**Background**
Schools and gift shops want a working hot-air engine that shows how heat becomes motion and then electricity. The product is a table-top twin walking-beam Stirling engine, heated by spirit flames, driving a small generator that lights a bulb. It is sold assembled. A teacher or parent fills it with alcohol, lights it and starts it by hand. About 20,000 are needed a year.

**Goals**
- Onlookers can see the beams move, and the pistons sliding in their cylinders.
- It starts with a flick of the hand within 3 minutes of lighting.
- It runs at 1,200 rpm or more with the bulb lit. All moving parts stand 2,000 rpm.
- The bulb begins to light by 1,000 rpm.
- One fill of fuel lasts a 20-minute demonstration. Refilling is from a bottle with a 5 mm spout, with nothing taken apart.
- If the generator is blocked, nothing breaks.

**Constraints**
- Size in motion, without bulb and lead: at most 180 mm long, 110 mm wide and 140 mm high.
- Mass: at most 650 g without fuel.
- The bulb is given: an LED unit of 3 V and 0.2 W, 60 mA at most, on a twin lead with 1.4 mm cores. It lies beside the engine.
- Use is indoors, on a level table at 15 to 30 °C. No metal may touch the table.
- Screws are metric, to ISO.
- The maker is a small-metalware shop that assembles by hand at the bench. Its presses cannot draw a cup about three times as deep as it is wide.

The designer's answer:

**1. Loads come from air pressure and speed**

I expect the air to swing by about +25 kPa and design for 40 kPa. On a 13 mm bore that is 0.04 MPa × 133 mm² = 5.3 N.

At 2,000 rpm the 13.4 g displacer assembly adds 0.0134 kg × 0.006 m × (209 rad/s)² × 1.19 = 4.2 N. Every link joint is therefore designed for 10 N. Two links at right angles put about 14 N on a crank pin.

**2. The displacer lies down and the power piston stands up**

An upright displacer cylinder over the flame fails on height. The hot end starts 46 mm above the table, and cap, barrel and glass take 82.5 mm. With 8.5 mm of plunger beyond them that makes 137 mm, before any linkage. Lying down, the hot cap reaches over the burner and the plunger points at the crank.

The two units stand 48 mm apart, with the burners side by side beneath their caps.

**3. One crank pin gives both motions**

Separate pins for piston and displacer would need another crank web in each unit. Instead, the long beam link and the displacer link share one pin and lie nearly square to each other. The displacer leads by 83 to 84°, a little short of a quarter turn.

The throw is 6 mm. It gives 12 mm of displacer stroke and, through equal beam arms of 30.5 mm, 11.1 mm of piston stroke.

**4. The pistons seal dry in glass**

Metal cylinders would hide the pistons, and rings would add friction to a 5 N engine. I use borosilicate tubes of 13 mm bore with 0.03 mm of clearance.

- The power piston is resin-impregnated graphite, for which the program lists phenolic laminate. It weighs about 2.6 g, runs dry and grows hardly more than glass.
- The displacer rides on a bought, ground glass plunger, which is both its guide and its seal. A rod through a gland would need a separate guide.
- The displacer is 12.5 mm across in a 14 mm hot tube, so air passes through a 0.75 mm gap. At the end of its stroke it clears the cap by 1.5 mm.

**5. The hot end must keep its heat**

The cap runs near 400 °C. A stainless tube of 15 × 0.5 mm conducts about 16 W/mK × 23 mm² × 280 K / 34 mm = 3 W to the body. Air and the flame's draught may bring the total to about 10 W. A brass tube would conduct about seven times the steel's 3 W.

A one-piece cap would be 44 mm deep and 15 mm wide, beyond the press. It becomes cut tube with a shallow drawn end welded on, and so does the displacer.

The tube's root is pressed into an aluminium casting, 0.04 mm tight. I estimate the casting at 100 °C, where zinc would creep and loosen the fit. The cool bearing post can be zinc.

**6. One post carries the shaft**

A 3 mm shaft runs in two flanged ball bearings in one post, with a crank overhung at each end. The near crank is a disc with a belt groove. The far one is a stud cast on the flywheel, which saves a second disc and its joint.

The price is a long overhang: 14 N × 26.5 mm = 371 N·mm at the rear bearing, or about 140 MPa. At the set screw's flat, doubled for the notch, it is about 290 MPa. Hardened 420 stainless carries that, with a fatigue strength above 500 MPa. The cranks stand 152° apart.

The flywheel is 56 mm across. Its rim, about 28 g at 25.8 mm radius, stores 0.15 J at 1,200 rpm. One compression takes roughly 15 kPa × 1.47 cm³ = 0.022 J.

**7. A belt drives the generator**

The motor is wound for 12 V at 4,000 rpm. After brush loss I allow 2.7 mV per rpm. Driven one to one, it would reach the LED's 2.7 V only at 1,000 rpm, with no reserve. Pitch diameters of 18 and 15 mm give 1.2 to 1, and the LED glows from about 850 rpm. A round rubber belt also slips if the motor jams.

**8. The burners are closed cans**

Each can holds about 22 ml to the lid's panel, so 15 ml at two-thirds full. A slot grips the doubled wick, and a half-moon opening beside it fills and vents the can.

The cans overhang the base by up to 4.2 mm. Standing loose, a lit can could be pushed off by a knock and spill burning spirit. Both therefore stand in one folded steel tray, screwed to the base. Side walls, a lip 2.4 mm high and a hook over the back of the seam hold each can. Lifted 3 mm by hand, it clears the lip and slides out beneath the hot cap, which leaves 3.9 mm above the wick.

The filler is close to the flame, and an open hole would let the flame into the can. A disc of wire gauze with openings of about 0.43 mm is welded under it. The filler is 5.8 mm wide, which leaves the gauze a rim of 1 mm round the arc, but only 0.6 mm beside the wick.

**9. Making, at 20,000 a year**

- **Base:** galvanised steel, 2 mm, blanked and pierced in one die. Its holes are wider than the plate is thick.
- **Beams and links:** DC01 strip, blanked and brass-plated, with broad webs round the eyes.
- **Cylinder bodies, post, flywheel, crank disc:** die-cast and plated, then bored, and tapped where they take a screw. They need draft and even sections.
- **Hot caps and displacer ends:** drawn in one step, with a 1.5 mm outside corner.
- **Hot tubes and displacers:** cut from stainless tube with a 0.5 mm wall; the hot tube's root is ground for its press fit.
- **Burner cups and lids:** drawn in steps and tinned. The gauze is spot-welded under the lid; then cup and lid are lacquered outside, with the openings masked, and double-seamed.
- **Power pistons and forks:** turned from bar.
- **Crankshaft:** turned and knurled, flat milled, hardened, ground.
- **Beam pins:** cold-headed.
- **Plunger plugs and pulley:** injection-moulded.
- **Strap:** blanked and formed, with bend radii well over its thickness.
- **Burner tray:** blanked from 0.6 mm galvanised steel and folded, with 1 mm inside the bends.
- **Sleeves:** cut from silicone tube.
- **Bought:** glass tubes and plungers, bearings, bushes, dowels, pivot pins, screws, nuts, washers, feet, belt, motor, wick, gauze, sealant and bulb.

**10. Assembly**

1. Press the crank disc on the shaft, taking its angle from the shaft's flat. Fit the crank pins, bearings, shaft and flywheel to the post, with 0.2 mm of end float.
2. Weld the hot ends and press them into the bodies. Bed the glass in silicone, in a jig that lines it up with the hot tube.
3. Pin the short links to the forks, then bond the forks into the pistons; the sunk fork's pin cannot be reached afterwards. Bond displacers and plugs to the plungers and pin their links.
4. Fit pistons, displacers and beams.
5. Hang the endless belt on the crank disc first, because the links close the way to it. Then hook both units on the crank pins.
6. Lower all three legs into the base's slots. Two cast pips aim each leg to about 0.3°. Screw them from below.
7. Fit the pulley, belt, generator, strap and bulb lead.
8. Screw the burner tray to the base. Seam the burners, insert the wicks and lift the cans over the tray's lip to stand under the caps.

**11. Check against the brief**

| Target | Verdict |
|---|---|
| Motion visible | Met: 16 mm of upright glass and 14 mm of lying glass stand clear of each body |
| Start within 3 min | To be tested; I expect 1 to 2 min |
| 1,200 rpm with the bulb lit | To be tested, also in a room at 30 °C |
| Parts stand 2,000 rpm | Met by sums for links, beams and shaft: at 10 N a long link is far from buckling (about 250 N), and a beam's arm bears about 30 MPa, where DC01 endures over 100; shaft as in section 6; wear to be tested |
| Lights by 1,000 rpm | About 850 rpm by sums; to be tested |
| Bulb at most 60 mA | About 27 mA at 2,000 rpm by sums; to be tested |
| 20 min a fill | To be tested; 15 ml at an assumed 150 W gives about 35 min |
| 5 mm spout | To be tested with the gauze; the opening is 5.8 mm wide, but the wick's short end lies over it and has to be lifted aside. Nothing is taken apart: the can only rests in its tray and is lifted out by hand |
| Blocked generator | Met for force: the belt pulls about 0.5 N a side, so it passes at most 1 N and slips; its wear while slipping is to be tested |
| 180 × 110 × 140 mm | Met: 161 × 96 × 125 mm, with a beam end at its highest |
| 650 g | About 610 g by estimate, to be weighed; a 3 mm base would add 110 g and miss |
| No metal on the table | Met: screw heads clear it by 0.95 mm |
| ISO metric screws | Met: all are M3, to ISO 7380 and ISO 4026 |

**Weak spots, all accepted but the last two, which must pass their tests before any engine is sold**

- The forks stand 4.5 mm proud in the near piston and 0.5 mm sunk in the far one. This leaves the far unit 0.7 cm³ more dead space.
- The displacer may sit up to 0.4 mm off centre in its 0.75 mm gap.
- The burners overhang the base by up to 4.2 mm and almost touch each other. A can that a knock threw out of the tray would spill burning spirit, so a knock test must show that the tray holds full cans, yet lets each be drawn out by hand for filling.
- The open filler is close to the flame, so vapour burning there must be checked. Tests must show that the gauze under the opening keeps the flame out of the can and that fuel still pours through it.

design.py (build123d, millimetres) builds the pieces and their assembly, and ends with product, the parts list, where each made piece names the folder of its shop programs. Its other words: bodies: what moves as one, the first standing still; joins: how the copies of a body hold; joints: a tree, each at 0 in the pose drawn; flexible: thin and springy; loops: pins that close a linkage; couples: gears, screws, belts and cables; cables: drawn only; order: each copy with the way it comes from, and how far; show: about six seconds of the product at work; gas: the working gas of a hot-air engine; set: formed after fitting; beside: lies by the product; in_place: wound, tied or threaded where it sits; yearly: how many are made in a year; spec: the ratings, loads, sizes and flows of such a product. Part 1 of 2:

FILE: design.py
"""Twin walking-beam Stirling engine with a belt-driven generator and an LED bulb."""
import math

from build123d import *


# Base. x = 0 is the axis of the upright cylinders, y = 0 lies midway between the two units.
BASE_L, BASE_W, BASE_T, BASE_R, BASE_X = 160, 88, 2, 4, 15
FOOT_D, FOOT_H, FOOT_SPAN = 12, 3, (126, 73)
DECK = FOOT_H + BASE_T
M3, M3_CLEAR, M3_DEEP = 3, 3.4, 8  # screws from below
BUTTON_D, BUTTON_H, BUTTON_KEY = 5.7, 1.65, 2  # ISO 7380 heads, low enough that the engine stands on its rubber feet
LOCK_WASHER = (6, 3.2, 0.4)  # DIN 6797 A, whose teeth press flat, under each leg's screw
PIP_D, PIP_H, PIP_SPAN = M3_CLEAR - 0.04, 1.6, 7.4  # two pips under each leg stand in a slot of the base and aim it along x
SPARE_HOLES = [(26, -7), (36, -7), (33, 18), (87, 18)]
UNIT_Y = 24
AXIS_H = 48.5  # barrels and crankshaft above the base
CHAMFER, DRAFT = 0.3, 1.5

# Cylinder body, about the point where barrel and socket cross
NOSE_D, NOSE_X, STEP_X, BARREL_D, BARREL_X = 18, -14.5, 2.5, 21, 20
SOCKET_D, SOCKET_TOP, SOCKET_FLOOR = 22, 25.5, 12
LEG_D, LEG_FOOT_D, LEG_FLARE = 6.6, 11.5, 7
ARM_D, ARM_SLOPE, ARM_L, EYE_D, EYE_W = 5.5, 59, 40, 10, 6
PIVOT_X, PIVOT_H, BLEND = 28.5, 48.5, 1.2
CHAMBER_D, PORT_D, CORE_DRAFT = 14.2, 4, 3
# The hot tube is pressed in up to a shoulder. The glasses stand on shoulders, bedded in neutral silicone
# It cures in a jig that holds the hot tube by its outside, in line within 0.1 with a mandrel in the lying glass
CAP_SEAT, CAP_GRIP, SEAT_PLAY, SEAT_X, SOCKET_SEAT, LEAD_D, LEAD_L = 14.8, 0.04, 0.1, 4.5, 15.8, 16.2, 2
GLAND_D, GLAND_L, SEALANT_L, SEALANT_BEAD = 18.8, 4.5, 3, 0.8

# Cylinders and pistons
GLASS_D, BORE, GLASS_L = 15.5, 13, 29.5
CAP_D, CAP_L, WALL, END_R, CAP_X = 15, 44, 0.5, 1.5, -48.5  # the thin tube lets about 10 W reach the body, which settles near 100 C
END_L = 2  # hot tube and displacer are thin tube, each closed by a drawn end that is TIG-welded on a mandrel and polished flush
PISTON_D, PISTON_L = BORE - 0.03, 18
PISTON_MOUTH = 9.4
PISTON_HOLLOW, PISTON_CROWN = 8, 2
FORK_AF, FORK_HEAD, FORK_CHAMFER = 8, 5.5, 0.7
FORK_OUT = (4.5, -0.5)  # a fork is set to height in its piston: the near one stands proud, the far one is sunk
FORK_L, FORK_PLAY, FORK_HOLLOW, FORK_HOLLOW_L = 14.5, 0.1, 6, 6.5  # its stem is bonded with epoxy for 200 C
FORK_SLOT, SLOT_L, WRIST_IN = 2.5, 6.5, 3
GUIDE_L, GUIDE_BORE, GUIDE_HOLE = 26, 10, 2.2
SPIGOT_L, PLUG_L, PLUG_SLOT, PLUG_GRIP = 6, 9, 3.2, 0.06  # displacer and plug are bedded on and in the glass plunger with silicone
DISPLACER_D, DISPLACER_L = 12.5, 51  # its bed cures in a stepped V-block, which holds the tip within 0.1 of the plunger's axis
SPIGOT_D, PLUG_D = DISPLACER_D - 2 * WALL - SEAT_PLAY, GUIDE_BORE - SEAT_PLAY

# Linkage. Links: length between holes, the two eyes' radii, the flanks' radius
LINK_T, BEAM_T, PLAY = 1, 1.5, 0.1
PIN_D, PIVOT_D, PIN_GRIP, SLIP = 2, 3, 0.02, 0.01
WRIST_PIN_L, GUIDE_PIN_L, CRANK_PIN_L, PIVOT_PIN_L, PIVOT_PIN_OUT = 8, 12, 12, 16, 4.2
BUSH_D = 6  # the pivot pin is tight in the beam and rocks in a sintered bush that fills the arm's eye, astride the links' plane
BEAM_HALF, BEAM_RISE, BEAM_EYE, BEAM_HUB, BEAM_TOP_R, BEAM_UNDER_R = 30.5, 10, 5.5, 5, 45, 40
SHORT_LINK, LONG_LINK, DISPLACER_LINK = (22, 5.5, 3, 28), (57, 5.5, 4.2, 165), (32, 4, 3, 70)
RIVET_D, RIVET_HEAD_D, RIVET_HEAD_H = 3, 3.8, 0.5
COLLAR_D, COLLAR_L, JOURNAL_L = 5, 2, 4.5
PIN_SLEEVE, PIVOT_SLEEVE = (4, 1.6, 3), (5.5, 2.6, 3.5)  # outside, bore, length; the pivot pin has a second sleeve behind the eye

# Crankshaft
CRANK_X, THROW, SHAFT_D, SHAFT_L, SHAFT_END, KNURL_L = 65.5, 6, 3, 30, -22.5, 5
FLAT_DEEP, FLAT_L = 0.4, 4  # for the set screw; the jig that presses the crank disc on takes its angle from this flat
CRANK_ANGLE, WHEEL_ANGLE = 180, 172  # the crank disc's pin and the flywheel's set screw, from +x toward +z
CRANK_D, CRANK_W, CRANK_BORE, CRANK_MOUTH, CRANK_PITCH_D = 19, 6.6, 2.95, 4.2, 18
KIDNEY_R, KIDNEY_W, KIDNEY_FROM, KIDNEY_ARC = 5.6, 3.4, 52, 100
THRUST_D, THRUST_L, END_FLOAT = 4.8, 0.5, 0.2  # bosses that face the bearings' inner rings
POST_Y, HEAD_D, HEAD_W, HEAD_RECESS_D = -8, 19, 15, 16
BEARING_D, BEARING_W, BEARING_RACE, FLANGE_D, FLANGE_T = 10, 4, 5.2, 11.5, 1  # flanged ball bearing F623
BEARING_SEAT = BEARING_D - 0.01
WHEEL_D, RIM_T, WHEEL_W, HUB_D = 56, 4.4, 7, 13
SPOKES, SPOKE_D, WEB_T, WINDOW_R, WINDOW_CORNER = 3, 5.5, 3, 23, 8.5
KEY_BOSS_D, KEY_BOSS_R, KEY_HOLE_D, SET_SCREW_L = 5.5, 19, 3.2, 8
STUD_D, STUD_BORE_L, STUD_ANGLE = 5.5, 7, 160  # the far crank: a stud on the flywheel's back, so far from the set screw

# Generator: 3.2 mV for each rpm of the crank, behind about 120 ohm. The LED glows from 850 rpm and takes 9 mA at 1200, 16 mA at 1500
MOTOR_D, MOTOR_L, MOTOR_SHAFT_D, MOTOR_SHAFT_L, MOTOR_BOSS_D, MOTOR_BOSS_H = 24.4, 18.3, 2, 7, 6, 1  # motor size 310
MOTOR_FLAT = 0.7  # from the axis to the flat on its shaft
MOTOR_X, MOTOR_Y, MOTOR_TURN, TAG_R, TAG_L = 60, -22.5, 10, 9.2, 2
STRAP_L, STRAP_W, STRAP_T, STRAP_Y, STRAP_SPAN, STRAP_BEND, STRAP_NIP = 68, 18, 0.6, -31, 54, 2, 0.3
RIB_R, RIB_H, RIB_SHIFT = 2, 1, 1.8
PULLEY_D, PULLEY_W, PULLEY_PITCH_D, PULLEY_BORE, PULLEY_HUB_D, PULLEY_WALL = 20, 5, 15, 1.94, 5, 1.4
BELT_D, BELT_Y = 1.5, -18.5  # stretched from 115 to 125 long, it pulls about 0.5 N a side

# Burners, standing in one tray on the base
BURNER_X, BURNER_Y = -41.5, 24.1
BURNERS = [(BURNER_X, side * BURNER_Y, 12) for side in (-1, 1)]  # x, y, turn of the wick
CAN_D, CAN_H, TIN = 46, 17.5, 0.35
SEAM_H, SEAM_GAP, FOLD_R = 2.3, 0.1, 0.15  # double seam: the hooks overlap by 1.05, and sealing compound fills the gaps at their tips
PANEL_H, BEAD_D, STEP_D, STEP_H = 14.3, 40, 32, 15.5
NECK_D, NECK_H, WELL_D, WELL_H = 23, 22, 17.6, 19
WICK_W, WICK_T, WICK_H, WICK_X = 12, 2, 36, -1.5
MOUTH, MOUTH_R = (3.4, 11.6), 0.5  # a slot in the well squeezes the doubled wick
FILLER_R, FILLER_X = 7, 1.2  # the half-moon opening beside it fills and vents the can
GAUZE_D, GAUZE_T = 16, 0.4  # welded under the well, it keeps the flame out of the can
TRAY_T, TRAY_BEND, TRAY_PLAY, TRAY_SPAN = 0.6, 1, 0.3, 34
TRAY_L, TRAY_SIDE, TRAY_STRIP, TRAY_LIP, TRAY_HOOK = 42, 13, 14, 3, 5
TRAY_LIFT = 3.4  # room between seam and hook: a can is lifted by 3 to clear the lip
TRAY_H = CAN_H + TIN + TRAY_LIFT + 2 * TRAY_T

# Bulb, lying behind the engine
GLOBE_R, BULB_AT, BULB_TURN, BULB_DIP = 29, (6, 64.5, 28.5), -54, 12.5
BULB_SEAM, BULB_NECK, BULB_L, BULB_CAP_R = -8, 43, 60, 11.5
CORE_D = 1.4

AXIS_Z = DECK + AXIS_H
MOTOR_Z = DECK + MOTOR_D / 2
CRANK_Y = UNIT_Y - LINK_T - 3 * PLAY  # the faces from which the crank pins stand
GROOVE_Z = -CRANK_Y - BELT_Y
WHEEL_Y = POST_Y + HEAD_W / 2 + END_FLOAT / 2 + THRUST_L + WHEEL_W / 2
STUD_L = CRANK_Y - WHEEL_Y
BEAM_Y = -EYE_W / 2 - 2 * PLAY  # the beam's back, from its unit's middle plane
FLAT_Z = SHAFT_END - WHEEL_Y
CAP_ROOT, GLASS_SEAT, SHOULDER_X = CAP_SEAT + CAP_GRIP, GLASS_D + SEAT_PLAY, CAP_X + CAP_L
ROOT_L = SHOULDER_X - NOSE_X
SHAFT, PIVOT = Vector(CRANK_X, AXIS_Z), Vector(PIVOT_X, AXIS_Z + PIVOT_H)
LEGS = [(0, -UNIT_Y), (0, UNIT_Y), (CRANK_X, POST_Y)]
STRAP_SCREWS = [(MOTOR_X + side * STRAP_SPAN / 2, STRAP_Y) for side in (-1, 1)]
TRAY_SCREWS = [(BURNER_X + side * TRAY_SPAN / 2, 0) for side in (-1, 1)]
UP, DOWN = (Align.CENTER, Align.CENTER, Align.MIN), (Align.CENTER, Align.CENTER, Align.MAX)
SLOPE, CORE_SLOPE = (math.tan(math.radians(angle)) for angle in (DRAFT, CORE_DRAFT))


def polar(radius, angle):
    return Vector(radius, 0).rotate(Axis.Z, angle)


def heading(a, b):
    return math.degrees(math.atan2(b.Y - a.Y, b.X - a.X))


def apex(a, from_a, b, from_b):
    """The point left of the line a-b that lies at these distances from a and b."""
    span = (b - a).length
    return a + polar(from_a, heading(a, b) + math.degrees(math.acos((from_a**2 + span**2 - from_b**2) / (2 * from_a * span))))


def waisted(eyes, flanks):
    """An outline round the eyes (centre, radius), clockwise, joined by hollow flanks of the given radii."""
    hollows = [apex(a, ra + r, b, rb + r) for (a, ra), (b, rb), r in zip(eyes, eyes[1:] + eyes[:1], flanks)]
    with BuildSketch() as outline:
        with BuildLine():
            for k, (centre, radius) in enumerate(eyes):
                enter, leave = heading(centre, hollows[k - 1]), heading(centre, hollows[k])
                ahead, ahead_radius = eyes[(k + 1) % len(eyes)]
                CenterArc(centre, radius, enter, -((enter - leave) % 360))
                RadiusArc(centre + polar(radius, leave), ahead + polar(ahead_radius, heading(ahead, hollows[k])), -flanks[k])
        make_face()
    return outline.sketch


def turned(points, axis=Axis.Z):
    """A solid of revolution from (radius, height) corners; a third number rounds that corner."""
    flat = [(p[0], p[1]) if axis == Axis.Z else (p[1], p[0]) for p in points]
    with BuildPart() as solid:
        with BuildSketch(Plane.XZ) as section:
            with BuildLine():
                Polyline(flat, close=True)
            make_face()
            for corner, p in zip(flat, points):
                if len(p) > 2:
                    fillet(section.vertices().sort_by_distance(corner)[0], p[2])
        revolve(axis=axis)
    return solid.part


def tube(outside, bore, length):
    with BuildPart() as piece:
        with BuildSketch():
            Circle(outside / 2)
            Circle(bore / 2, mode=Mode.SUBTRACT)
        extrude(amount=length)
    return piece.part


def make_base():
    with BuildPart() as base:
        with BuildSketch():
            with Locations((BASE_X, 0)):
                RectangleRounded(BASE_L, BASE_W, BASE_R)
            with Locations(LEGS):
                SlotCenterToCenter(PIP_SPAN, M3_CLEAR, mode=Mode.SUBTRACT)
            with Locations(STRAP_SCREWS + TRAY_SCREWS + SPARE_HOLES):
                Circle(M3_CLEAR / 2, mode=Mode.SUBTRACT)
        extrude(amount=BASE_T)
    return base.part


def leg():
    with BuildPart() as column:
        add(turned([(0, 0), (LEG_D / 2, 0), (LEG_D / 2, LEG_FLARE - AXIS_H, 4), (LEG_FOOT_D / 2, 1.2 - AXIS_H, 1), (LEG_FOOT_D / 2, -AXIS_H), (0, -AXIS_H)]))
        with Locations((0, 0, -AXIS_H)), GridLocations(PIP_SPAN, 0, 2, 1):
            Cone(PIP_D / 2 - PIP_H * SLOPE, PIP_D / 2, PIP_H, align=DOWN)
    return column.part


def body_outside():
    nose, barrel, socket = NOSE_D / 2, BARREL_D / 2, SOCKET_D / 2
    with BuildPart() as body:
        add(turned([(0, NOSE_X), (nose, NOSE_X, 0.5), (nose, STEP_X - 0.8, 1.2), (barrel, STEP_X + 0.8, 1.2), (barrel, BARREL_X, 0.5), (0, BARREL_X)], Axis.X))
        add(turned([(0, 3), (4, 3), (socket, socket - 1, 4), (socket, SOCKET_TOP, 0.6), (0, SOCKET_TOP)]))
        fillet(body.edges(Select.NEW), BLEND)
        add(leg())
        fillet(body.edges(Select.NEW), BLEND)
        with Locations(Pos(PIVOT_X, 0, PIVOT_H) * Rot(0, 90 - ARM_SLOPE, 0)):
            Cylinder(ARM_D / 2, ARM_L, align=DOWN)
        fillet(body.edges(Select.NEW), BLEND)
        with Locations(Pos(PIVOT_X, 0, PIVOT_H) * Rot(90, 0, 0)):
            add(turned([(0, -EYE_W / 2), (EYE_D / 2 - 0.3, -EYE_W / 2, 2), (EYE_D / 2, 0), (EYE_D / 2 - 0.3, EYE_W / 2, 2), (0, EYE_W / 2)]))
    return body.part


def gland(mouth):
    """The cast well for the sealant round a glass, as (radius, height) corners."""
    return [(GLAND_D / 2 - GLAND_L * CORE_SLOPE, mouth - GLAND_L, 0.4), (GLAND_D / 2, mouth), (0, mouth)]


def socket_room():
    """Gland, glass seat and air port, which stay as cast."""
    seat, port, step = SOCKET_SEAT / 2, PORT_D / 2, SOCKET_TOP - GLAND_L
    return turned([(0, 0), (port - SOCKET_FLOOR * CORE_SLOPE, 0), (port, SOCKET_FLOOR), (seat, SOCKET_FLOOR, 0.3), (seat + (step - SOCKET_FLOOR) * CORE_SLOPE, step), *gland(SOCKET_TOP)])


def make_body():
    with BuildPart() as body:
        add(body_outside())
        add(socket_room(), mode=Mode.SUBTRACT)
        add(turned([(0, BARREL_X - GLAND_L), *gland(BARREL_X)], Axis.X), mode=Mode.SUBTRACT)
        with Locations(Plane.YZ.offset(BARREL_X)):
            CounterBoreHole(CHAMBER_D / 2, GLASS_SEAT / 2, BARREL_X - SEAT_X)
        add(turned([(0, NOSE_X), (LEAD_D / 2, NOSE_X), (CAP_SEAT / 2, NOSE_X + LEAD_L), (CAP_SEAT / 2, SHOULDER_X), (0, SHOULDER_X)], Axis.X), mode=Mode.SUBTRACT)
        with Locations((0, 0, -AXIS_H)):
            Hole(M3 / 2, M3_DEEP)
        with Locations(Pos(PIVOT_X, 0, PIVOT_H) * Rot(90, 0, 0)):
            Hole(BUSH_D / 2)
    return body.part


def drawn_end(diameter):
    """A shallow cup that stands on its bottom."""
    with BuildPart() as cup:
        Cylinder(diameter / 2, END_L, align=UP)
        fillet(cup.faces().sort_by(Axis.Z)[0].edges(), END_R)
        offset(amount=-WALL, openings=cup.faces().sort_by(Axis.Z)[-1])
    return cup.part


def make_hot_cap():
    return drawn_end(CAP_D)


def make_hot_tube():
    """Its root is ground for the press fit in the nose."""
    with BuildPart() as piece:
        add(tube(CAP_D, CAP_D - 2 * WALL, CAP_L - END_L))
        with Locations((0, 0, CAP_L - END_L - ROOT_L)):
            add(tube(NOSE_D, CAP_ROOT, ROOT_L), mode=Mode.SUBTRACT)
    return piece.part


def make_displacer_end():
    return drawn_end(DISPLACER_D)


def make_displacer():
    return tube(DISPLACER_D, DISPLACER_D - 2 * WALL, DISPLACER_L - END_L)


def make_power_piston():
    with BuildPart() as piston:
        Cylinder(PISTON_D / 2, PISTON_L, align=DOWN)
        chamfer(piston.edges().filter_by(GeomType.CIRCLE), CHAMFER)
        CounterBoreHole(PISTON_HOLLOW / 2, PISTON_MOUTH / 2, FORK_HEAD - min(FORK_OUT), PISTON_L - PISTON_CROWN)
    return piston.part


def wrist_hole(diameter):
    """The cross hole for a wrist pin, under an end face at z = 0."""
    with BuildPart() as hole, Locations((0, 0, -WRIST_IN)):
        Cylinder(diameter / 2, 2 * BORE, rotation=(90, 0, 0))
    return hole.part


def make_fork():
    """From hexagon bar; the wrist pin passes through two flats."""
    flat, stem = FORK_AF / 2, (PISTON_HOLLOW - FORK_PLAY) / 2
    with BuildPart() as fork:
        with BuildSketch():
            RegularPolygon(flat, 6, major_radius=False)
        extrude(amount=-FORK_L)
        add(turned([(0, 0), (flat - 0.1, 0), (flat + FORK_CHAMFER, -FORK_CHAMFER - 0.1), (flat + FORK_CHAMFER, -FORK_HEAD), (stem, -FORK_HEAD),
                    (stem, CHAMFER - FORK_L), (stem - CHAMFER, -FORK_L), (0, -FORK_L)]), mode=Mode.INTERSECT)
        with Locations((0, 0, -FORK_L)):
            Hole(FORK_HOLLOW / 2, FORK_HOLLOW_L)
        Box(BORE, FORK_SLOT, SLOT_L, align=DOWN, mode=Mode.SUBTRACT)
        add(wrist_hole(PIN_D - PIN_GRIP), mode=Mode.SUBTRACT)
    return fork.part


def make_plunger_plug():
    """The slotted plug in the glass plunger's mouth, which grips the pin of the displacer link."""
    with BuildPart() as plug:
        add(turned([(0, 0), (PLUG_D / 2, 0), (PLUG_D / 2, PLUG_D / 2 * SLOPE - PLUG_L, 1), (0, -PLUG_L)]))
        with BuildSketch(Plane.YZ) as slot:
            Trapezoid(PLUG_SLOT, SLOT_L, 90 - DRAFT, rotation=180, align=(Align.CENTER, Align.MIN))
            fillet(slot.vertices().group_by(Axis.Y)[0], 0.8)
        extrude(amount=BORE, both=True, mode=Mode.SUBTRACT)
        add(wrist_hole(PIN_D - PLUG_GRIP), mode=Mode.SUBTRACT)
    return plug.part


def link(length, big_eye, small_eye, flank):
    with BuildPart() as piece:
        with BuildSketch():
            add(waisted([(Vector(0, 0), big_eye), (Vector(length, 0), small_eye)], [flank, flank]))
            with Locations((0, 0), (length, 0)):
                Circle((PIN_D + PLAY) / 2, mode=Mode.SUBTRACT)
        extrude(amount=LINK_T)
    return piece.part


def make_short_link():
    return link(*SHORT_LINK)


def make_long_link():
    return link(*LONG_LINK)


def make_displacer_link():
    return link(*DISPLACER_LINK)


def make_beam():
    ends = [Vector(side * BEAM_HALF, BEAM_RISE) for side in (-1, 1)]
    with BuildPart() as beam:
        with BuildSketch():
            add(waisted([(ends[0], BEAM_EYE), (ends[1], BEAM_EYE), (Vector(0, 0), BEAM_HUB)], [BEAM_TOP_R, BEAM_UNDER_R, BEAM_UNDER_R]))
            Circle((PIVOT_D - SLIP - PIN_GRIP) / 2, mode=Mode.SUBTRACT)
            with Locations(ends):
                Circle(RIVET_D / 2, mode=Mode.SUBTRACT)
        extrude(amount=BEAM_T)
    return beam.part


def beam_pin_shank(length):
    journal, collar, rivet, tip = PIN_D / 2, COLLAR_D / 2, RIVET_D / 2, -COLLAR_L - JOURNAL_L
    return [(0, tip), (journal, tip, 0.3), (journal, -COLLAR_L), (collar, -COLLAR_L, 0.3), (collar, 0, 0.3), (rivet, 0), (rivet, length)]


def make_beam_pin():
    """Riveted into the beam; its collar spaces the link, which runs on the thin end."""
    return turned(beam_pin_shank(BEAM_T) + [(RIVET_HEAD_D / 2, BEAM_T), (RIVET_HEAD_D / 2, BEAM_T + RIVET_HEAD_H, 0.3), (0, BEAM_T + RIVET_HEAD_H)])


def make_pin_sleeve():
    return tube(*PIN_SLEEVE)


def make_pivot_sleeve():
    return tube(*PIVOT_SLEEVE)


def post_outside():
    face, rim, recess = HEAD_W / 2, HEAD_D / 2 - HEAD_W / 2 * SLOPE, HEAD_RECESS_D / 2
    half = [(rim, face, 0.5), (recess, face), (recess - 0.3, face - FLANGE_T, 0.4), (0, face - FLANGE_T)]
    with BuildPart() as post:
        add(turned([(HEAD_D / 2, 0), *half, *((p[0], -p[1], *p[2:]) for p in half[::-1])]), rotation=(90, 0, 0))
        add(leg())
        fillet(post.edges(Select.NEW), BLEND)
    return post.part


def make_post():
    with BuildPart() as post:
        add(post_outside())
        with Locations(Plane.XZ):
            Hole(BEARING_SEAT / 2)
        with Locations((0, 0, -AXIS_H)):
            Hole(M3 / 2, M3_DEEP)
    return post.part

def make_crankshaft():
    with BuildPart() as shaft:
        Cylinder((SHAFT_D - SLIP) / 2, SHAFT_L, align=DOWN)
        Cylinder(SHAFT_D / 2, KNURL_L, align=DOWN)
        ends = shaft.edges().filter_by(GeomType.CIRCLE).group_by(Axis.Z)
        chamfer(ends[0] + ends[-1], CHAMFER)
        with Locations((SHAFT_D / 2, 0, FLAT_Z)):
            Box(2 * FLAT_DEEP, SHAFT_D, FLAT_L, mode=Mode.SUBTRACT)
    return shaft.part


def belt_groove(pitch_d):
    floor, half = (pitch_d - BELT_D) / 2, 0.55 * BELT_D
    with BuildPart() as groove:
        with BuildSketch(Plane.XZ):
            with BuildLine():
                root = CenterArc((floor + half, 0), half, 100, 160)
                Polyline(root @ 1, root @ 1 + polar(4, -10), root @ 0 + polar(4, 10), root @ 0)
            make_face()
        revolve()
    return groove.part


def crank_outside():
    """The outer face lies at z = 0 and the crank pin toward +x."""
    with BuildPart() as crank:
        add(turned([(0, 0), (CRANK_D / 2, 0, 0.5), (CRANK_D / 2, -CRANK_W, 0.5), (THRUST_D / 2, -CRANK_W), (THRUST_D / 2, -CRANK_W - THRUST_L), (0, -CRANK_W - THRUST_L)]))
        with Locations((0, 0, GROOVE_Z)):
            add(belt_groove(CRANK_PITCH_D), mode=Mode.SUBTRACT)
        with BuildSketch():
            for side in (-1, 1):
                SlotArc(Edge.make_three_point_arc(*(polar(KIDNEY_R, side * (KIDNEY_FROM + k * KIDNEY_ARC / 2)) for k in range(3))), KIDNEY_W)
        extrude(amount=-CRANK_W, taper=2, mode=Mode.SUBTRACT)
    return crank.part


def make_crank():
    with BuildPart() as crank:
        add(crank_outside())
        CounterSinkHole(CRANK_BORE / 2, CRANK_MOUTH / 2, counter_sink_angle=90)
        with Locations((THROW, 0)):
            Hole((PIN_D - PIN_GRIP) / 2)
    return crank.part

def flywheel_outside():
    """The set screw lies along +x, midway between two spokes."""
    rim, face, hub = WHEEL_D / 2, WHEEL_W / 2, HUB_D / 2
    with BuildPart() as wheel:
        with BuildSketch():
            Circle(rim - RIM_T / 2)
            with BuildSketch(mode=Mode.SUBTRACT) as windows:
                Circle(WINDOW_R)
                with PolarLocations(rim / 2, SPOKES, 180):
                    Rectangle(rim, SPOKE_D - 1, mode=Mode.SUBTRACT)
                fillet(windows.vertices().filter_by(lambda v: v.center().length > hub), WINDOW_CORNER)
                fillet(windows.vertices().filter_by(lambda v: v.center().length < hub), 2)
        extrude(amount=WEB_T / 2, both=True)
        fillet(wheel.edges().filter_by(Plane.XY).filter_by(lambda e: (e @ 0.5).length < WINDOW_R + 1), 1.2)
        add(turned([(rim, 0), (rim - 0.3, face, 1.8), (rim - RIM_T + 0.3, face, 1.8), (rim - RIM_T, 0), (rim - RIM_T + 0.3, -face, 1.8), (rim - 0.3, -face, 1.8)]))
        add(turned([(0, -face), (hub - 0.2, -face, 0.8), (hub, 0), (hub - 0.2, face, 0.8), (THRUST_D / 2, face), (THRUST_D / 2, face + THRUST_L), (0, face + THRUST_L)]))
        with PolarLocations(0, SPOKES, 180):
            Cylinder(SPOKE_D / 2, rim - RIM_T / 2, rotation=(0, 90, 0), align=UP)
        add(turned([(0, KEY_BOSS_R), (KEY_BOSS_D / 2, KEY_BOSS_R, 0.5), (KEY_BOSS_D / 2, rim - RIM_T / 2), (0, rim - RIM_T / 2)], Axis.X))
        with Locations(polar(THROW, STUD_ANGLE)):
            Cone(STUD_D / 2, STUD_D / 2 + STUD_L * SLOPE, STUD_L, align=DOWN)
    return wheel.part


def make_flywheel():
    with BuildPart() as wheel:
        add(flywheel_outside())
        Hole(SHAFT_D / 2)
        with Locations(Plane.YZ.offset(WHEEL_D / 2)):
            CounterBoreHole(M3 / 2, KEY_HOLE_D / 2, WHEEL_D / 2 - HUB_D, WHEEL_D / 2)
        with Locations(Pos(polar(THROW, STUD_ANGLE)) * Pos(0, 0, -STUD_L)):
            Hole((PIN_D - PIN_GRIP) / 2, STUD_BORE_L)
    return wheel.part


def flatted(diameter):
    with BuildSketch() as section:
        Circle(diameter / 2)
        split(bisect_by=Plane.YZ.offset(MOTOR_FLAT), keep=Keep.BOTTOM)
    return section.sketch


def make_pulley():
    face, hub, rim = PULLEY_W / 2, PULLEY_HUB_D / 2, (PULLEY_PITCH_D - BELT_D) / 2 - PULLEY_WALL
    with BuildPart() as pulley:
        add(turned([(0, -face), (PULLEY_D / 2, -face, 0.3), (PULLEY_D / 2, face, 0.3), (rim + 0.1, face), (rim, PULLEY_WALL - face, 0.7), (hub + 0.1, PULLEY_WALL - face, 0.7), (hub, face), (0, face)]))
        add(belt_groove(PULLEY_PITCH_D), mode=Mode.SUBTRACT)
        extrude(flatted(PULLEY_BORE), PULLEY_W, both=True, mode=Mode.SUBTRACT)
    return pulley.part


def saddle(skin, width):
    """All that lies under the strap's inner face (skin = 0) or its outer face (skin = STRAP_T)."""
    radius, centre, reach = MOTOR_D / 2 - STRAP_NIP + skin, MOTOR_D / 2, STRAP_L / 2 + 10
    with BuildPart() as form:
        with BuildSketch(Plane.XZ) as section:
            with Locations((0, skin)):
                Rectangle(2 * reach, 10, align=(Align.CENTER, Align.MAX))
            Rectangle(2 * radius, centre, align=(Align.CENTER, Align.MIN))
            fillet(section.vertices().filter_by(lambda v: abs(v.Y - skin) < 0.01 and abs(v.X) < reach - 1), STRAP_BEND + STRAP_T - skin)
            with Locations((0, centre)):
                Circle(radius)
        extrude(amount=width / 2, both=True)
        with Locations((0, 0, centre + RIB_SHIFT)):
            Torus(MOTOR_D / 2 + RIB_H - RIB_R - RIB_SHIFT, RIB_R + skin, rotation=(90, 0, -90))
    return form.part


def make_strap():
    """Formed a little smaller than the can, so that the nuts pull it tight on the generator."""
    with BuildPart() as strap:
        add(saddle(STRAP_T, 2 * STRAP_W))
        add(saddle(0, 2 * STRAP_W), mode=Mode.SUBTRACT)
        with BuildSketch():
            RectangleRounded(STRAP_L, STRAP_W, STRAP_W / 2 - 1)
            with GridLocations(STRAP_SPAN, 0, 2, 1):
                Circle(M3_CLEAR / 2, mode=Mode.SUBTRACT)
        extrude(amount=2 * MOTOR_D, mode=Mode.INTERSECT)
    return strap.part


def can_inside():
    wall = CAN_D / 2 - TIN
    return [(0, TIN), (wall, TIN, 1), (wall, CAN_H, FOLD_R + TIN)]


def can_outside():
    return [(0, 0), (CAN_D / 2, 0, 1 + TIN), (CAN_D / 2, CAN_H - TIN, FOLD_R)]


def make_burner_cup():
    """Its flange is turned down as the seam's body hook."""
    hook, tip = CAN_D / 2 + TIN, CAN_H + 2 * TIN - SEAM_H + SEAM_GAP
    fold = [(hook + TIN, CAN_H, FOLD_R + TIN), (hook + TIN, tip), (hook, tip), (hook, CAN_H - TIN, FOLD_R)]
    return turned(can_inside() + fold + can_outside()[::-1])


def lid_face(skin):
    """The lid's underside (skin = 0) or top (skin = TIN), from the axis out to the seam."""
    well, neck, step, wall = WELL_D / 2 + TIN - skin, NECK_D / 2 - TIN + skin, STEP_D / 2 + 0.4 * skin, CAN_D / 2 - TIN - skin
    crest, hollow = 0.7 + skin, 1 - skin
    return [(0, WELL_H + skin), (well, WELL_H + skin, hollow), (well, NECK_H - TIN + skin, crest), (neck - 0.3, NECK_H - TIN + skin, crest), (neck + 0.3, STEP_H + skin, hollow),
            (step - 1, STEP_H + skin, crest), (step, PANEL_H + skin, hollow), (BEAD_D / 2 + 0.3 * skin, PANEL_H + skin, crest), (BEAD_D / 2 + 0.9 + 0.3 * skin, PANEL_H - 0.6 + skin, hollow),
            (wall, PANEL_H - 0.6 + skin, hollow), (wall, CAN_H + skin, FOLD_R + TIN + skin)]


def well_openings():
    with BuildSketch(Plane.XY.offset(WELL_H)) as openings:
        Circle(FILLER_R)
        split(bisect_by=Plane.YZ.offset(FILLER_X))
        fillet(openings.vertices(), 1)
        with Locations((WICK_X, 0)):
            RectangleRounded(*MOUTH, MOUTH_R)
    return openings.sketch


def well_slots():
    return extrude(well_openings(), 2 * TIN, both=True)


def make_burner_lid():
    """Its rim is rolled round the cup's hook and up inside it."""
    wall, rim, low, tip = CAN_D / 2, CAN_D / 2 + 3 * TIN, CAN_H + TIN - SEAM_H, CAN_H - TIN - SEAM_GAP
    inner = [(rim - TIN, CAN_H, FOLD_R + TIN), (rim - TIN, low + TIN, FOLD_R), (wall + TIN, low + TIN, FOLD_R), (wall + TIN, tip)]
    outer = [(rim, CAN_H + TIN, FOLD_R + 2 * TIN), (rim, low, FOLD_R + TIN), (wall, low, FOLD_R + TIN), (wall, tip)]
    return turned(lid_face(0) + inner + (lid_face(TIN) + outer)[::-1]) - well_slots()


def hoop(span, width):
    """A strip of the tray's sheet, bent along x into a closed frame that stands on z = 0."""
    def block(skin):
        form = Box(span - 2 * skin, width, TRAY_H - 2 * skin)
        return fillet(form.edges().filter_by(Axis.Y), TRAY_BEND + TRAY_T - skin)

    return Pos(0, 0, TRAY_H / 2) * (block(0) - block(TRAY_T))


def make_burner_tray():
    """Its origin lies midway between the burners. A low lip and a hook over the back of the seam hold each can."""
    lip = CAN_D / 2 + TRAY_PLAY + TRAY_T
    hook = lip + 3 * TIN
    strip = Pos((hook - lip) / 2, 0, 0) * hoop(lip + hook, TRAY_STRIP)
    strip -= Pos(hook - TRAY_HOOK, 0, TRAY_LIP) * Box(2 * CAN_D, CAN_D, CAN_D, align=(Align.MAX, Align.CENTER, Align.MIN))
    tray = Rot(0, 0, 90) * hoop(2 * (BURNER_Y + lip), TRAY_L)
    tray -= Pos(0, 0, TRAY_SIDE) * Box(3 * CAN_D, 3 * CAN_D, CAN_D, align=UP)
    for side in (-1, 1):
        tray += Pos(0, side * BURNER_Y, 0) * strip
        tray -= Pos(side * TRAY_SPAN / 2, 0, 0) * Cylinder(M3_CLEAR / 2, 4 * TRAY_T)
    return tray


# Bought parts
def guide_piston():
    """A hollow plunger of ground glass, matched to its cylinder; its closed nose is stepped for the displacer."""
    skin, nose, bore, tip = PISTON_D / 2, SPIGOT_D / 2, GUIDE_BORE / 2, -GUIDE_L - SPIGOT_L
    return turned([(bore, 0), (skin, 0, 0.5), (skin, -GUIDE_L, 0.3), (nose, -GUIDE_L), (nose, tip, 0.8), (0, tip), (0, -GUIDE_L), (bore, -GUIDE_L, 3)]) - wrist_hole(GUIDE_HOLE)


def cap_sealant():
    """Fills the lead-in of the nose, from z = 0, and stands round the cap as a bead."""
    return turned([(CAP_D / 2, -SEALANT_BEAD), (CAP_D / 2 + SEALANT_BEAD, -SEALANT_BEAD, 0.6), (CAP_D / 2 + SEALANT_BEAD, 0), (LEAD_D / 2, 0),
                   (CAP_ROOT / 2, LEAD_L - 0.1), (CAP_ROOT / 2, 0), (CAP_D / 2, 0)])


def glass_sealant():
    """Stands on the floor of its gland."""
    floor = GLAND_D / 2 - GLAND_L * CORE_SLOPE
    return turned([(GLASS_D / 2, 0), (floor, 0, 0.4), (floor + SEALANT_L * CORE_SLOPE, SEALANT_L), (GLASS_D / 2, SEALANT_L)])


def wick():
    """One tape, folded on the can's floor; its long end stands under the cap and its short end lies over the neck."""
    fold, tall, short = TIN + WICK_T, WICK_X - WICK_T / 2, WICK_X + WICK_T / 2
    with BuildPart() as tape:
        with BuildSketch(Plane.XZ):
            with BuildLine():
                FilletPolyline((short, fold), (short, NECK_H), (short + 7, NECK_H + 4), radius=3)
                offset(amount=WICK_T / 2)
            make_face()
            with Locations((tall, fold)):
                Rectangle(WICK_T, WICK_H, align=(Align.CENTER, Align.MIN))
            with Locations((WICK_X, fold)):
                Circle(WICK_T)
        extrude(amount=WICK_W / 2, both=True)
        with BuildSketch(Plane.YZ):
            Polygon((-WICK_W / 2, 0), (WICK_W / 2, 0), (WICK_W / 2, WICK_H - 8), (0, WICK_H + 0.5), (-WICK_W / 2, WICK_H - 10), align=None)
        extrude(amount=CAN_D / 2, both=True, mode=Mode.INTERSECT)
    return tape.part


def gauze():
    """Lies flat under the lid's well, with a slot for the wick."""
    with BuildPart() as disc:
        with BuildSketch(Plane.XY.offset(WELL_H)):
            Circle(GAUZE_D / 2)
            with Locations((WICK_X, 0)):
                Rectangle(2 * (WICK_T + PLAY), WICK_W + 2 * PLAY, mode=Mode.SUBTRACT)
        extrude(amount=-GAUZE_T)
    return disc.part


def motor():
    with BuildPart() as can:
        add(turned([(0, MOTOR_BOSS_H), (MOTOR_BOSS_D / 2, MOTOR_BOSS_H), (MOTOR_BOSS_D / 2, 0), (MOTOR_D / 2, 0, 0.9), (MOTOR_D / 2, -MOTOR_L), (MOTOR_D / 2 - 0.6, -MOTOR_L),
                    (MOTOR_D / 2 - 0.6, 0.4 - MOTOR_L), (MOTOR_BOSS_D / 2, 0.4 - MOTOR_L), (MOTOR_BOSS_D / 2, -MOTOR_BOSS_H - MOTOR_L, 0.8), (0, -MOTOR_BOSS_H - MOTOR_L)]))
        Hole(MOTOR_SHAFT_D / 2 + 0.02, MOTOR_L / 2)
        with BuildSketch(Plane.XY.offset(-MOTOR_L)):
            with PolarLocations(TAG_R, 2):
                SlotOverall(6, 2.8, rotation=90)
            with GridLocations(16, 10, 2, 2):
                Circle(1.1)
            with PolarLocations(6.2, 2, 65):
                Circle(0.8)
            SlotArc(Edge.make_three_point_arc(*(polar(3.8, angle) for angle in (-40, -20, 0))), 1)
            with PolarLocations(MOTOR_D / 2 - 0.3, 4, 45):
                Rectangle(1, 1.6)  # staking notches
        extrude(amount=2, mode=Mode.SUBTRACT)
        with Locations((0, 0, -MOTOR_L)), PolarLocations(TAG_R, 2):
            Box(0.4, 1.8, 2 * TAG_L)  # terminals
    return can.part


def motor_shaft():
    return Pos(0, 0, MOTOR_BOSS_H) * (Cylinder(MOTOR_SHAFT_D / 2, MOTOR_L / 2, align=DOWN) + extrude(flatted(MOTOR_SHAFT_D), MOTOR_SHAFT_L - MOTOR_BOSS_H, dir=(0, 0, 1)))


def belt():
    small, large = PULLEY_PITCH_D / 2, CRANK_PITCH_D / 2
    span = (SHAFT - Vector(MOTOR_X, MOTOR_Z)).length
    lean = math.degrees(math.acos((small - large) / span))
    with BuildPart() as cord:
        with BuildLine() as middle:
            low, high = CenterArc((0, 0), small, lean, 360 - 2 * lean), CenterArc((span, 0), large, -lean, 2 * lean)
            Line(low @ 1, high @ 0)
            Line(high @ 1, low @ 0)
        with BuildSketch(Plane(low @ 0, z_dir=low % 0)):
            Circle(BELT_D / 2)
        sweep(path=middle.wire())
    return cord.part


def bulb_dome():
    return split(Sphere(GLOBE_R) - Sphere(GLOBE_R - 1), Plane.XY.offset(BULB_SEAM), Keep.BOTTOM)


def bulb_housing():
    rim = math.sqrt(GLOBE_R**2 - BULB_SEAM**2)
    return turned([(0, BULB_SEAM), (rim, BULB_SEAM), (GLOBE_R + 1.5, 4, 25), (BULB_CAP_R + 0.5, 32, 20), (BULB_CAP_R + 0.5, BULB_NECK), (0, BULB_NECK)])


def bulb_cap():
    return turned([(0, BULB_NECK), (BULB_CAP_R, BULB_NECK), (BULB_CAP_R, BULB_L, 4), (0, BULB_L)])


def outer_ring():
    return tube(BEARING_D, BEARING_RACE + PLAY, BEARING_W) + Pos(0, 0, BEARING_W - FLANGE_T) * tube(FLANGE_D, BEARING_D, FLANGE_T)


def dowel(diameter, length):
    pin = Cylinder(diameter / 2, length, align=UP)
    return chamfer(pin.edges().filter_by(GeomType.CIRCLE), diameter / 10)


def screw(length):
    with BuildPart() as button_head:
        add(turned([(0, -length), (M3 / 2 - 0.35, -length), (M3 / 2, 0.35 - length), (M3 / 2, 0), (BUTTON_D / 2, 0), (BUTTON_D / 2, 0.3), (1.8, BUTTON_H, 1.2), (0, BUTTON_H)]))
        with BuildSketch(Plane.XY.offset(BUTTON_H)):
            RegularPolygon(BUTTON_KEY / 2, 6, major_radius=False)
        extrude(amount=-1.1, mode=Mode.SUBTRACT)
    return button_head.part


def nut():
    with BuildPart() as hexagon:
        with BuildSketch():
            RegularPolygon(2.75, 6, major_radius=False)
        extrude(amount=2.4)
        add(turned([(M3 / 2, 0), (2.7, 0), (3.3, 0.35), (3.3, 2.05), (2.7, 2.4), (M3 / 2, 2.4)]), mode=Mode.INTERSECT)
    return hexagon.part


def set_screw():
    with BuildPart() as grub:
        add(turned([(0, 0), (M3 / 2, 0), (M3 / 2, 0.35 - SET_SCREW_L), (M3 / 2 - 0.35, -SET_SCREW_L), (0, -SET_SCREW_L)]))
        with BuildSketch():
            RegularPolygon(0.75, 6, major_radius=False)
        extrude(amount=-1.6, mode=Mode.SUBTRACT)
    return grub.part


def facing(point, y, angle=0):
    """A place in the plane of the linkage: the piece's z points to the front."""
    return Pos(point.X, y, point.Y) * Rot(90, 0, 0) * Rot(0, 0, angle)


class Unit:
    """The joints of one engine unit. side: -1 is the near one, 1 the far one."""

    def __init__(self, side, angle):
        self.y = side * UNIT_Y
        self.pin = SHAFT + polar(THROW, angle)
        self.right = apex(PIVOT, math.hypot(BEAM_HALF, BEAM_RISE), self.pin, LONG_LINK[0])
        self.tilt = heading(PIVOT, self.right) - math.degrees(math.atan2(BEAM_RISE, BEAM_HALF))
        self.left = PIVOT + Vector(-BEAM_HALF, BEAM_RISE).rotate(Axis.Z, self.tilt)
        self.wrist = Vector(0, self.left.Y - math.sqrt(SHORT_LINK[0] ** 2 - self.left.X**2))
        self.guide = Vector(self.pin.X - math.sqrt(DISPLACER_LINK[0] ** 2 - (self.pin.Y - AXIS_Z) ** 2), AXIS_Z)
        self.body = Pos(0, self.y, AXIS_Z)
        self.barrel = self.body * Rot(0, 90, 0)
        self.tip = self.barrel * Pos(0, 0, self.guide.X + WRIST_IN - GUIDE_L - DISPLACER_L)
        self.crank = facing(self.pin, side * CRANK_Y) * Rot(90 + 90 * side, 0, 0)


units = [Unit(-1, CRANK_ANGLE), Unit(1, WHEEL_ANGLE + STUD_ANGLE)]
wheel_place = facing(SHAFT, WHEEL_Y, WHEEL_ANGLE)
motor_place = facing(Vector(MOTOR_X, MOTOR_Z), MOTOR_Y, MOTOR_TURN) * Rot(180, 0, 0)
bulb_place = Pos(*BULB_AT) * Rot(0, 0, BULB_TURN) * Rot(0, 90 + BULB_DIP, 0)

if __name__ == "__main__":
    body, cap, hot_tube, glass = make_body(), make_hot_cap(), make_hot_tube(), tube(GLASS_D, BORE, GLASS_L)
    piston, fork, guide, plug = make_power_piston(), make_fork(), guide_piston(), make_plunger_plug()
    displacer, displacer_end = make_displacer(), make_displacer_end()
    beam, short_link, long_link, displacer_link = make_beam(), make_short_link(), make_long_link(), make_displacer_link()
    beam_pin, pin_sleeve, pivot_sleeve, cup, lid, tape = make_beam_pin(), make_pin_sleeve(), make_pivot_sleeve(), make_burner_cup(), make_burner_lid(), wick()
    foot = turned([(0, 0), (FOOT_D / 2, 0), (FOOT_D / 2, -FOOT_H, 1), (0, -FOOT_H)])
    bearings = [facing(SHAFT, POST_Y) * Rot(turn, 0, 0) * Pos(0, 0, HEAD_W / 2 - BEARING_W) for turn in (0, 180)]
    assembly = Compound(children=[
        Pos(0, 0, FOOT_H) * make_base(),  # Base-1
        *[Pos(BASE_X, 0, FOOT_H) * at * foot for at in GridLocations(*FOOT_SPAN, 2, 2)],  # Foot
        *[Pos(*at, FOOT_H - LOCK_WASHER[2]) * tube(*LOCK_WASHER) for at in LEGS],  # Lock washer
        *[Pos(*at, FOOT_H - LOCK_WASHER[2]) * Rot(180, 0, 0) * screw(8) for at in LEGS],  # Leg screw
        *[u.body * body for u in units],  # Cylinder body
        *[u.barrel * Pos(0, 0, CAP_X) * cap for u in units],  # Hot cap

        *[u.barrel * Pos(0, 0, CAP_X + END_L) * hot_tube for u in units],  # Hot tube
        *[u.barrel * Pos(0, 0, NOSE_X) * cap_sealant() for u in units],  # Cap sealant
        *[at * glass for u in units for at in (u.body * Pos(0, 0, SOCKET_FLOOR), u.barrel * Pos(0, 0, SEAT_X))],  # Glass cylinder
        *[at * Pos(0, 0, mouth - GLAND_L) * glass_sealant() for u in units for at, mouth in ((u.body, SOCKET_TOP), (u.barrel, BARREL_X))],  # Glass sealant
        *[Pos(0, u.y, u.wrist.Y + WRIST_IN - out) * piston for u, out in zip(units, FORK_OUT)],  # Power piston
        *[Pos(0, u.y, u.wrist.Y + WRIST_IN) * fork for u in units],  # Piston fork
        *[u.barrel * Pos(0, 0, u.guide.X + WRIST_IN) * guide for u in units],  # Guide piston
        *[u.barrel * Pos(0, 0, u.guide.X + WRIST_IN) * plug for u in units],  # Plunger plug
        *[u.tip * Pos(0, 0, END_L) * displacer for u in units],  # Displacer
        *[u.tip * displacer_end for u in units],  # Displacer end
        *[facing(u.wrist, u.y + WRIST_PIN_L / 2) * dowel(PIN_D, WRIST_PIN_L) for u in units],  # Wrist pin
        *[facing(u.guide, u.y + GUIDE_PIN_L / 2) * dowel(PIN_D, GUIDE_PIN_L) for u in units],  # Plunger pin
        *[facing(u.left, u.y - PLAY, heading(u.left, u.wrist)) * short_link for u in units],  # Short link
        *[facing(u.right, u.y - PLAY, heading(u.right, u.pin)) * long_link for u in units],  # Long link
        *[facing(u.pin, u.y + PLAY + LINK_T, heading(u.pin, u.guide)) * displacer_link for u in units],  # Displacer link
        *[facing(PIVOT, u.y + BEAM_Y, u.tilt) * beam for u in units],  # Beam
        *[facing(at, u.y + BEAM_Y) * beam_pin for u in units for at in (u.left, u.right)],  # Beam pin
        *[facing(at, u.y + PIN_SLEEVE[2]) * pin_sleeve for u in units for at in (u.left, u.right)],  # Pin sleeve
        *[facing(PIVOT, u.y + EYE_W / 2) * tube(BUSH_D, PIVOT_D, EYE_W) for u in units],  # Pivot bush
        *[facing(PIVOT, u.y + BEAM_Y - BEAM_T - PIVOT_PIN_OUT + PIVOT_PIN_L) * dowel(PIVOT_D - SLIP, PIVOT_PIN_L) for u in units],  # Pivot pin
        *[facing(PIVOT, u.y + y) * pivot_sleeve for u in units for y in (BEAM_Y - BEAM_T, EYE_W / 2 + PLAY + PIVOT_SLEEVE[2])],  # Pivot sleeve
        Pos(CRANK_X, POST_Y, AXIS_Z) * make_post(),  # Bearing post-1
        *[at * outer_ring() for at in bearings],  # Bearing outer ring
        *[at * tube(BEARING_RACE, SHAFT_D, BEARING_W) for at in bearings],  # Bearing inner ring
        facing(SHAFT, SHAFT_END, WHEEL_ANGLE) * make_crankshaft(),  # Crankshaft-1
        wheel_place * make_flywheel(),  # Flywheel-1
        wheel_place * Rot(0, 90, 0) * Pos(0, 0, SHAFT_D / 2 - FLAT_DEEP + SET_SCREW_L) * set_screw(),  # Set screw-1
        facing(SHAFT, -CRANK_Y, CRANK_ANGLE) * make_crank(),  # Crank disc-1
        *[u.crank * Pos(0, 0, -CRANK_PIN_L / 2) * dowel(PIN_D, CRANK_PIN_L) for u in units],  # Crank pin

        *[u.crank * Pos(0, 0, 2 * LINK_T + 5 * PLAY) * pin_sleeve for u in units],  # Pin sleeve
        motor_place * motor(),  # Generator-1
        motor_place * motor_shaft(),  # Generator shaft-1
        motor_place * Pos(0, 0, BELT_Y - MOTOR_Y) * make_pulley(),  # Pulley-1
        facing(Vector(MOTOR_X, MOTOR_Z), BELT_Y, heading(Vector(MOTOR_X, MOTOR_Z), SHAFT)) * belt(),  # Belt-1
        Pos(MOTOR_X, STRAP_Y, DECK) * make_strap(),  # Strap-1
        *[Pos(*at, FOOT_H) * Rot(180, 0, 0) * screw(6) for at in STRAP_SCREWS],  # Strap screw
        *[Pos(*at, DECK + STRAP_T) * nut() for at in STRAP_SCREWS],  # Nut
        Pos(BURNER_X, 0, DECK) * make_burner_tray(),  # Burner tray-1
        *[Pos(*at, FOOT_H) * Rot(180, 0, 0) * screw(6) for at in TRAY_SCREWS],  # Tray screw
        *[Pos(*at, DECK + TRAY_T) * nut() for at in TRAY_SCREWS],  # Nut
        *[Pos(x, y, DECK + TRAY_T) * cup for x, y, _ in BURNERS],  # Burner cup
        *[Pos(x, y, DECK + TRAY_T) * Rot(0, 0, turn) * lid for x, y, turn in BURNERS],  # Burner lid
        *[Pos(x, y, DECK + TRAY_T) * Rot(0, 0, turn) * gauze() for x, y, turn in BURNERS],  # Gauze
        *[Pos(x, y, DECK + TRAY_T) * Rot(0, 0, turn) * tape for x, y, turn in BURNERS],  # Wick
        bulb_place * bulb_dome(),  # Bulb dome-1
        bulb_place * bulb_housing(),  # Bulb housing-1
        bulb_place * bulb_cap(),  # Bulb cap-1
    ])

GOLD, BULB, SEALANT = "polished brass", "LED bulb 3 V 0.2 W with lead", "neutral-curing (alkoxy) high-temperature RTV sealant for 300 C"
GENERATOR, BEARING = "small brushed DC motor 310, 12 V, 4000 rpm, D shaft, run as a generator", "flanged ball bearing F623ZZ C3, shielded, 3 x 10 x 4"
X, Y, Z = [1, 0, 0], [0, 1, 0], [0, 0, 1]
BACK, FRONT, LEFT, BELOW = Y, [0, -1, 0], [-1, 0, 0], [0, 0, -1]


def spot(point, y):
    return [point.X, y, point.Y]


def put(way, travel, *copies):
    return {"put": list(copies), "from": way, "travel": travel}


bodies = {"frame": [], "crank": ["Crankshaft-1", "Flywheel-1", "Set screw-1", "Crank disc-1", "Crank pin-1", "Crank pin-2", "Pin sleeve-5", "Pin sleeve-6", "Bearing inner ring-1", "Bearing inner ring-2"],
          "rotor": ["Generator shaft-1", "Pulley-1"]}
joints = [{"name": "crank", "type": "hinge", "on": "frame", "moves": "crank", "at": spot(SHAFT, POST_Y), "axis": Y},
          {"name": "generator", "type": "hinge", "on": "frame", "moves": "rotor", "at": [MOTOR_X, MOTOR_Y, MOTOR_Z], "axis": Y}]
joins = [["Crank disc-1", "Crankshaft-1", "press"], ["Crank pin-1", "Crank disc-1", "press"], ["Crank pin-2", "Flywheel-1", "press"], ["Pulley-1", "Generator shaft-1", "press"],
         ["Strap-1", "Generator-1", "clamp"], *([f"Foot-{n}", "Base-1", "glue"] for n in range(1, 5))]
loops, unit_steps, burner_steps = [], [], []
for n, u in enumerate(units, 1):
    a, b = 2 * n - 1, 2 * n  # of the pieces that a unit has twice
    bodies |= {f"beam {n}": [f"Beam-{n}", f"Beam pin-{a}", f"Beam pin-{b}", f"Pin sleeve-{a}", f"Pin sleeve-{b}", f"Pivot pin-{n}", f"Pivot sleeve-{a}", f"Pivot sleeve-{b}"],
               f"piston {n}": [f"Power piston-{n}", f"Piston fork-{n}", f"Wrist pin-{n}"],
               f"displacer {n}": [f"Guide piston-{n}", f"Plunger plug-{n}", f"Plunger pin-{n}", f"Displacer-{n}", f"Displacer end-{n}"],
               f"short link {n}": [f"Short link-{n}"], f"long link {n}": [f"Long link-{n}"], f"displacer link {n}": [f"Displacer link-{n}"]}
    for name, on, at in (("beam", "frame", PIVOT), ("short link", f"beam {n}", u.left), ("long link", "crank", u.pin), ("displacer link", "crank", u.pin)):
        joints.append({"name": f"{name} {n}", "type": "hinge", "on": on, "moves": f"{name} {n}", "at": spot(at, u.y), "axis": Y})
    for name, at, axis in (("piston", u.wrist, Z), ("displacer", u.guide, X)):
        joints.append({"name": f"{name} {n}", "type": "slide", "on": "frame", "moves": f"{name} {n}", "at": spot(at, u.y), "axis": axis})
    for first, second, at in (("long link", "beam", u.right), ("short link", "piston", u.wrist), ("displacer link", "displacer", u.guide)):
        loops.append({"between": [f"{first} {n}", f"{second} {n}"], "at": spot(at, u.y), "axis": Y})
    beds = [(f"Hot tube-{n}", f"Cap sealant-{n}"), *((f"Glass cylinder-{k}", f"Glass sealant-{k}") for k in (a, b))]
    joins += [[f"Hot cap-{n}", f"Hot tube-{n}", "weld"], [f"Hot tube-{n}", f"Cylinder body-{n}", "press"], *([f"Glass cylinder-{k}", f"Cylinder body-{n}", "glue"] for k in (a, b)),
              *([bed, wetted, "glue"] for held, bed in beds for wetted in (held, f"Cylinder body-{n}")),
              [f"Pivot bush-{n}", f"Cylinder body-{n}", "press"], [f"Pivot pin-{n}", f"Beam-{n}", "press"], *([f"Pivot sleeve-{k}", f"Pivot pin-{n}", "press"] for k in (a, b)),
              [f"Piston fork-{n}", f"Power piston-{n}", "glue"], [f"Wrist pin-{n}", f"Piston fork-{n}", "press"],
              [f"Displacer end-{n}", f"Displacer-{n}", "weld"], [f"Displacer-{n}", f"Guide piston-{n}", "glue"],
              [f"Plunger plug-{n}", f"Guide piston-{n}", "glue"], [f"Plunger pin-{n}", f"Plunger plug-{n}", "press"],
              *([f"Beam pin-{k}", f"Beam-{n}", "stake"] for k in (a, b)), *([f"Pin sleeve-{k}", f"Beam pin-{k}", "press"] for k in (a, b)),
              [f"Pin sleeve-{4 + n}", f"Crank pin-{n}", "press"], [f"Bearing outer ring-{n}", "Bearing post-1", "press"],
              [f"Burner lid-{n}", f"Burner cup-{n}", "crimp"], [f"Wick-{n}", f"Burner lid-{n}", "press"], [f"Gauze-{n}", f"Burner lid-{n}", "weld"],
              [f"Burner cup-{n}", "Burner tray-1", "rests"]]
    outside = [0, u.y / UNIT_Y, 0]
    unit_steps += [
        {"group": f"hot end {n}", "steps": [{"put": [f"Hot tube-{n}"]}, put(LEFT, 10, f"Hot cap-{n}")]},
        {"group": f"displacer {n}", "steps": [{"put": [f"Displacer-{n}"]}, put(LEFT, 10, f"Displacer end-{n}"), put(X, 10, f"Guide piston-{n}"), put(X, 15, f"Plunger plug-{n}"),
                                              put(X, 15, f"Displacer link-{n}"), put(FRONT, 15, f"Plunger pin-{n}")]},
        {"group": f"piston {n}", "steps": [{"put": [f"Piston fork-{n}"]}, put(Z, 15, f"Short link-{n}"), put(FRONT, 15, f"Wrist pin-{n}"), put(BELOW, 20, f"Power piston-{n}")]},
        {"group": f"beam {n}", "steps": [{"put": [f"Beam-{n}"]}, put(BACK, 10, f"Beam pin-{a}", f"Beam pin-{b}"), put(BACK, 10, f"Pivot pin-{n}"), put(FRONT, 10, f"Pivot sleeve-{a}"),
                                         put(BACK, 10, f"Long link-{n}"), put(BACK, 10, f"Pin sleeve-{b}")]},
        {"group": f"unit {n}", "steps": [
            {"put": [f"Cylinder body-{n}"]}, put(FRONT, 15, f"Pivot bush-{n}"), put(LEFT, 15, f"@hot end {n}"), put(Z, 20, f"Glass cylinder-{a}"), put(X, 20, f"Glass cylinder-{b}"),
            *({"put": [bed], "in_place": "poured"} for _, bed in beds),
            put(X, 90, f"@displacer {n}"), put(Z, 35, f"@piston {n}"), put(FRONT, 20, f"@beam {n}"), put(BACK, 10, f"Pivot sleeve-{b}"), put(BACK, 10, f"Pin sleeve-{a}")]},
        put(outside, 40, f"@unit {n}"), put(outside, 10, f"Pin sleeve-{4 + n}")]
    burner_steps += [
        {"group": f"lid {n}", "steps": [{"put": [f"Burner lid-{n}"]}, put(BELOW, 10, f"Gauze-{n}")]},
        {"group": f"burner {n}", "steps": [{"put": [f"Burner cup-{n}"]}, put(Z, 10, f"@lid {n}"), put(Z, 25, f"Wick-{n}")]},
        {"put": [f"@burner {n}"], "path": [[0, 0, 3], [-60, 0, 3]]}]  # over the tray's lip

# The bulb's twin lead lies in a hank behind the engine. Each core takes a turn round the post as its strain relief, passes under the strap
# and is soldered to a terminal of the generator, the anode's to the one that is plus when the engine runs
hank = [(bulb_place * Pos(0, 0, BULB_L - 4)).position, *map(Vector, [
    (58, 13, 8), (78, 6, 6.6), (96, 11, 7), (101, 25, 8), (93, 48, 8), (80, 80, 18), (76, 115, 26), (66, 122, 30), (62, 108, 27), (72, 72, 16), (84, 54, 9), (78, 30, 8), (68, 6, 14)])]
cables = []
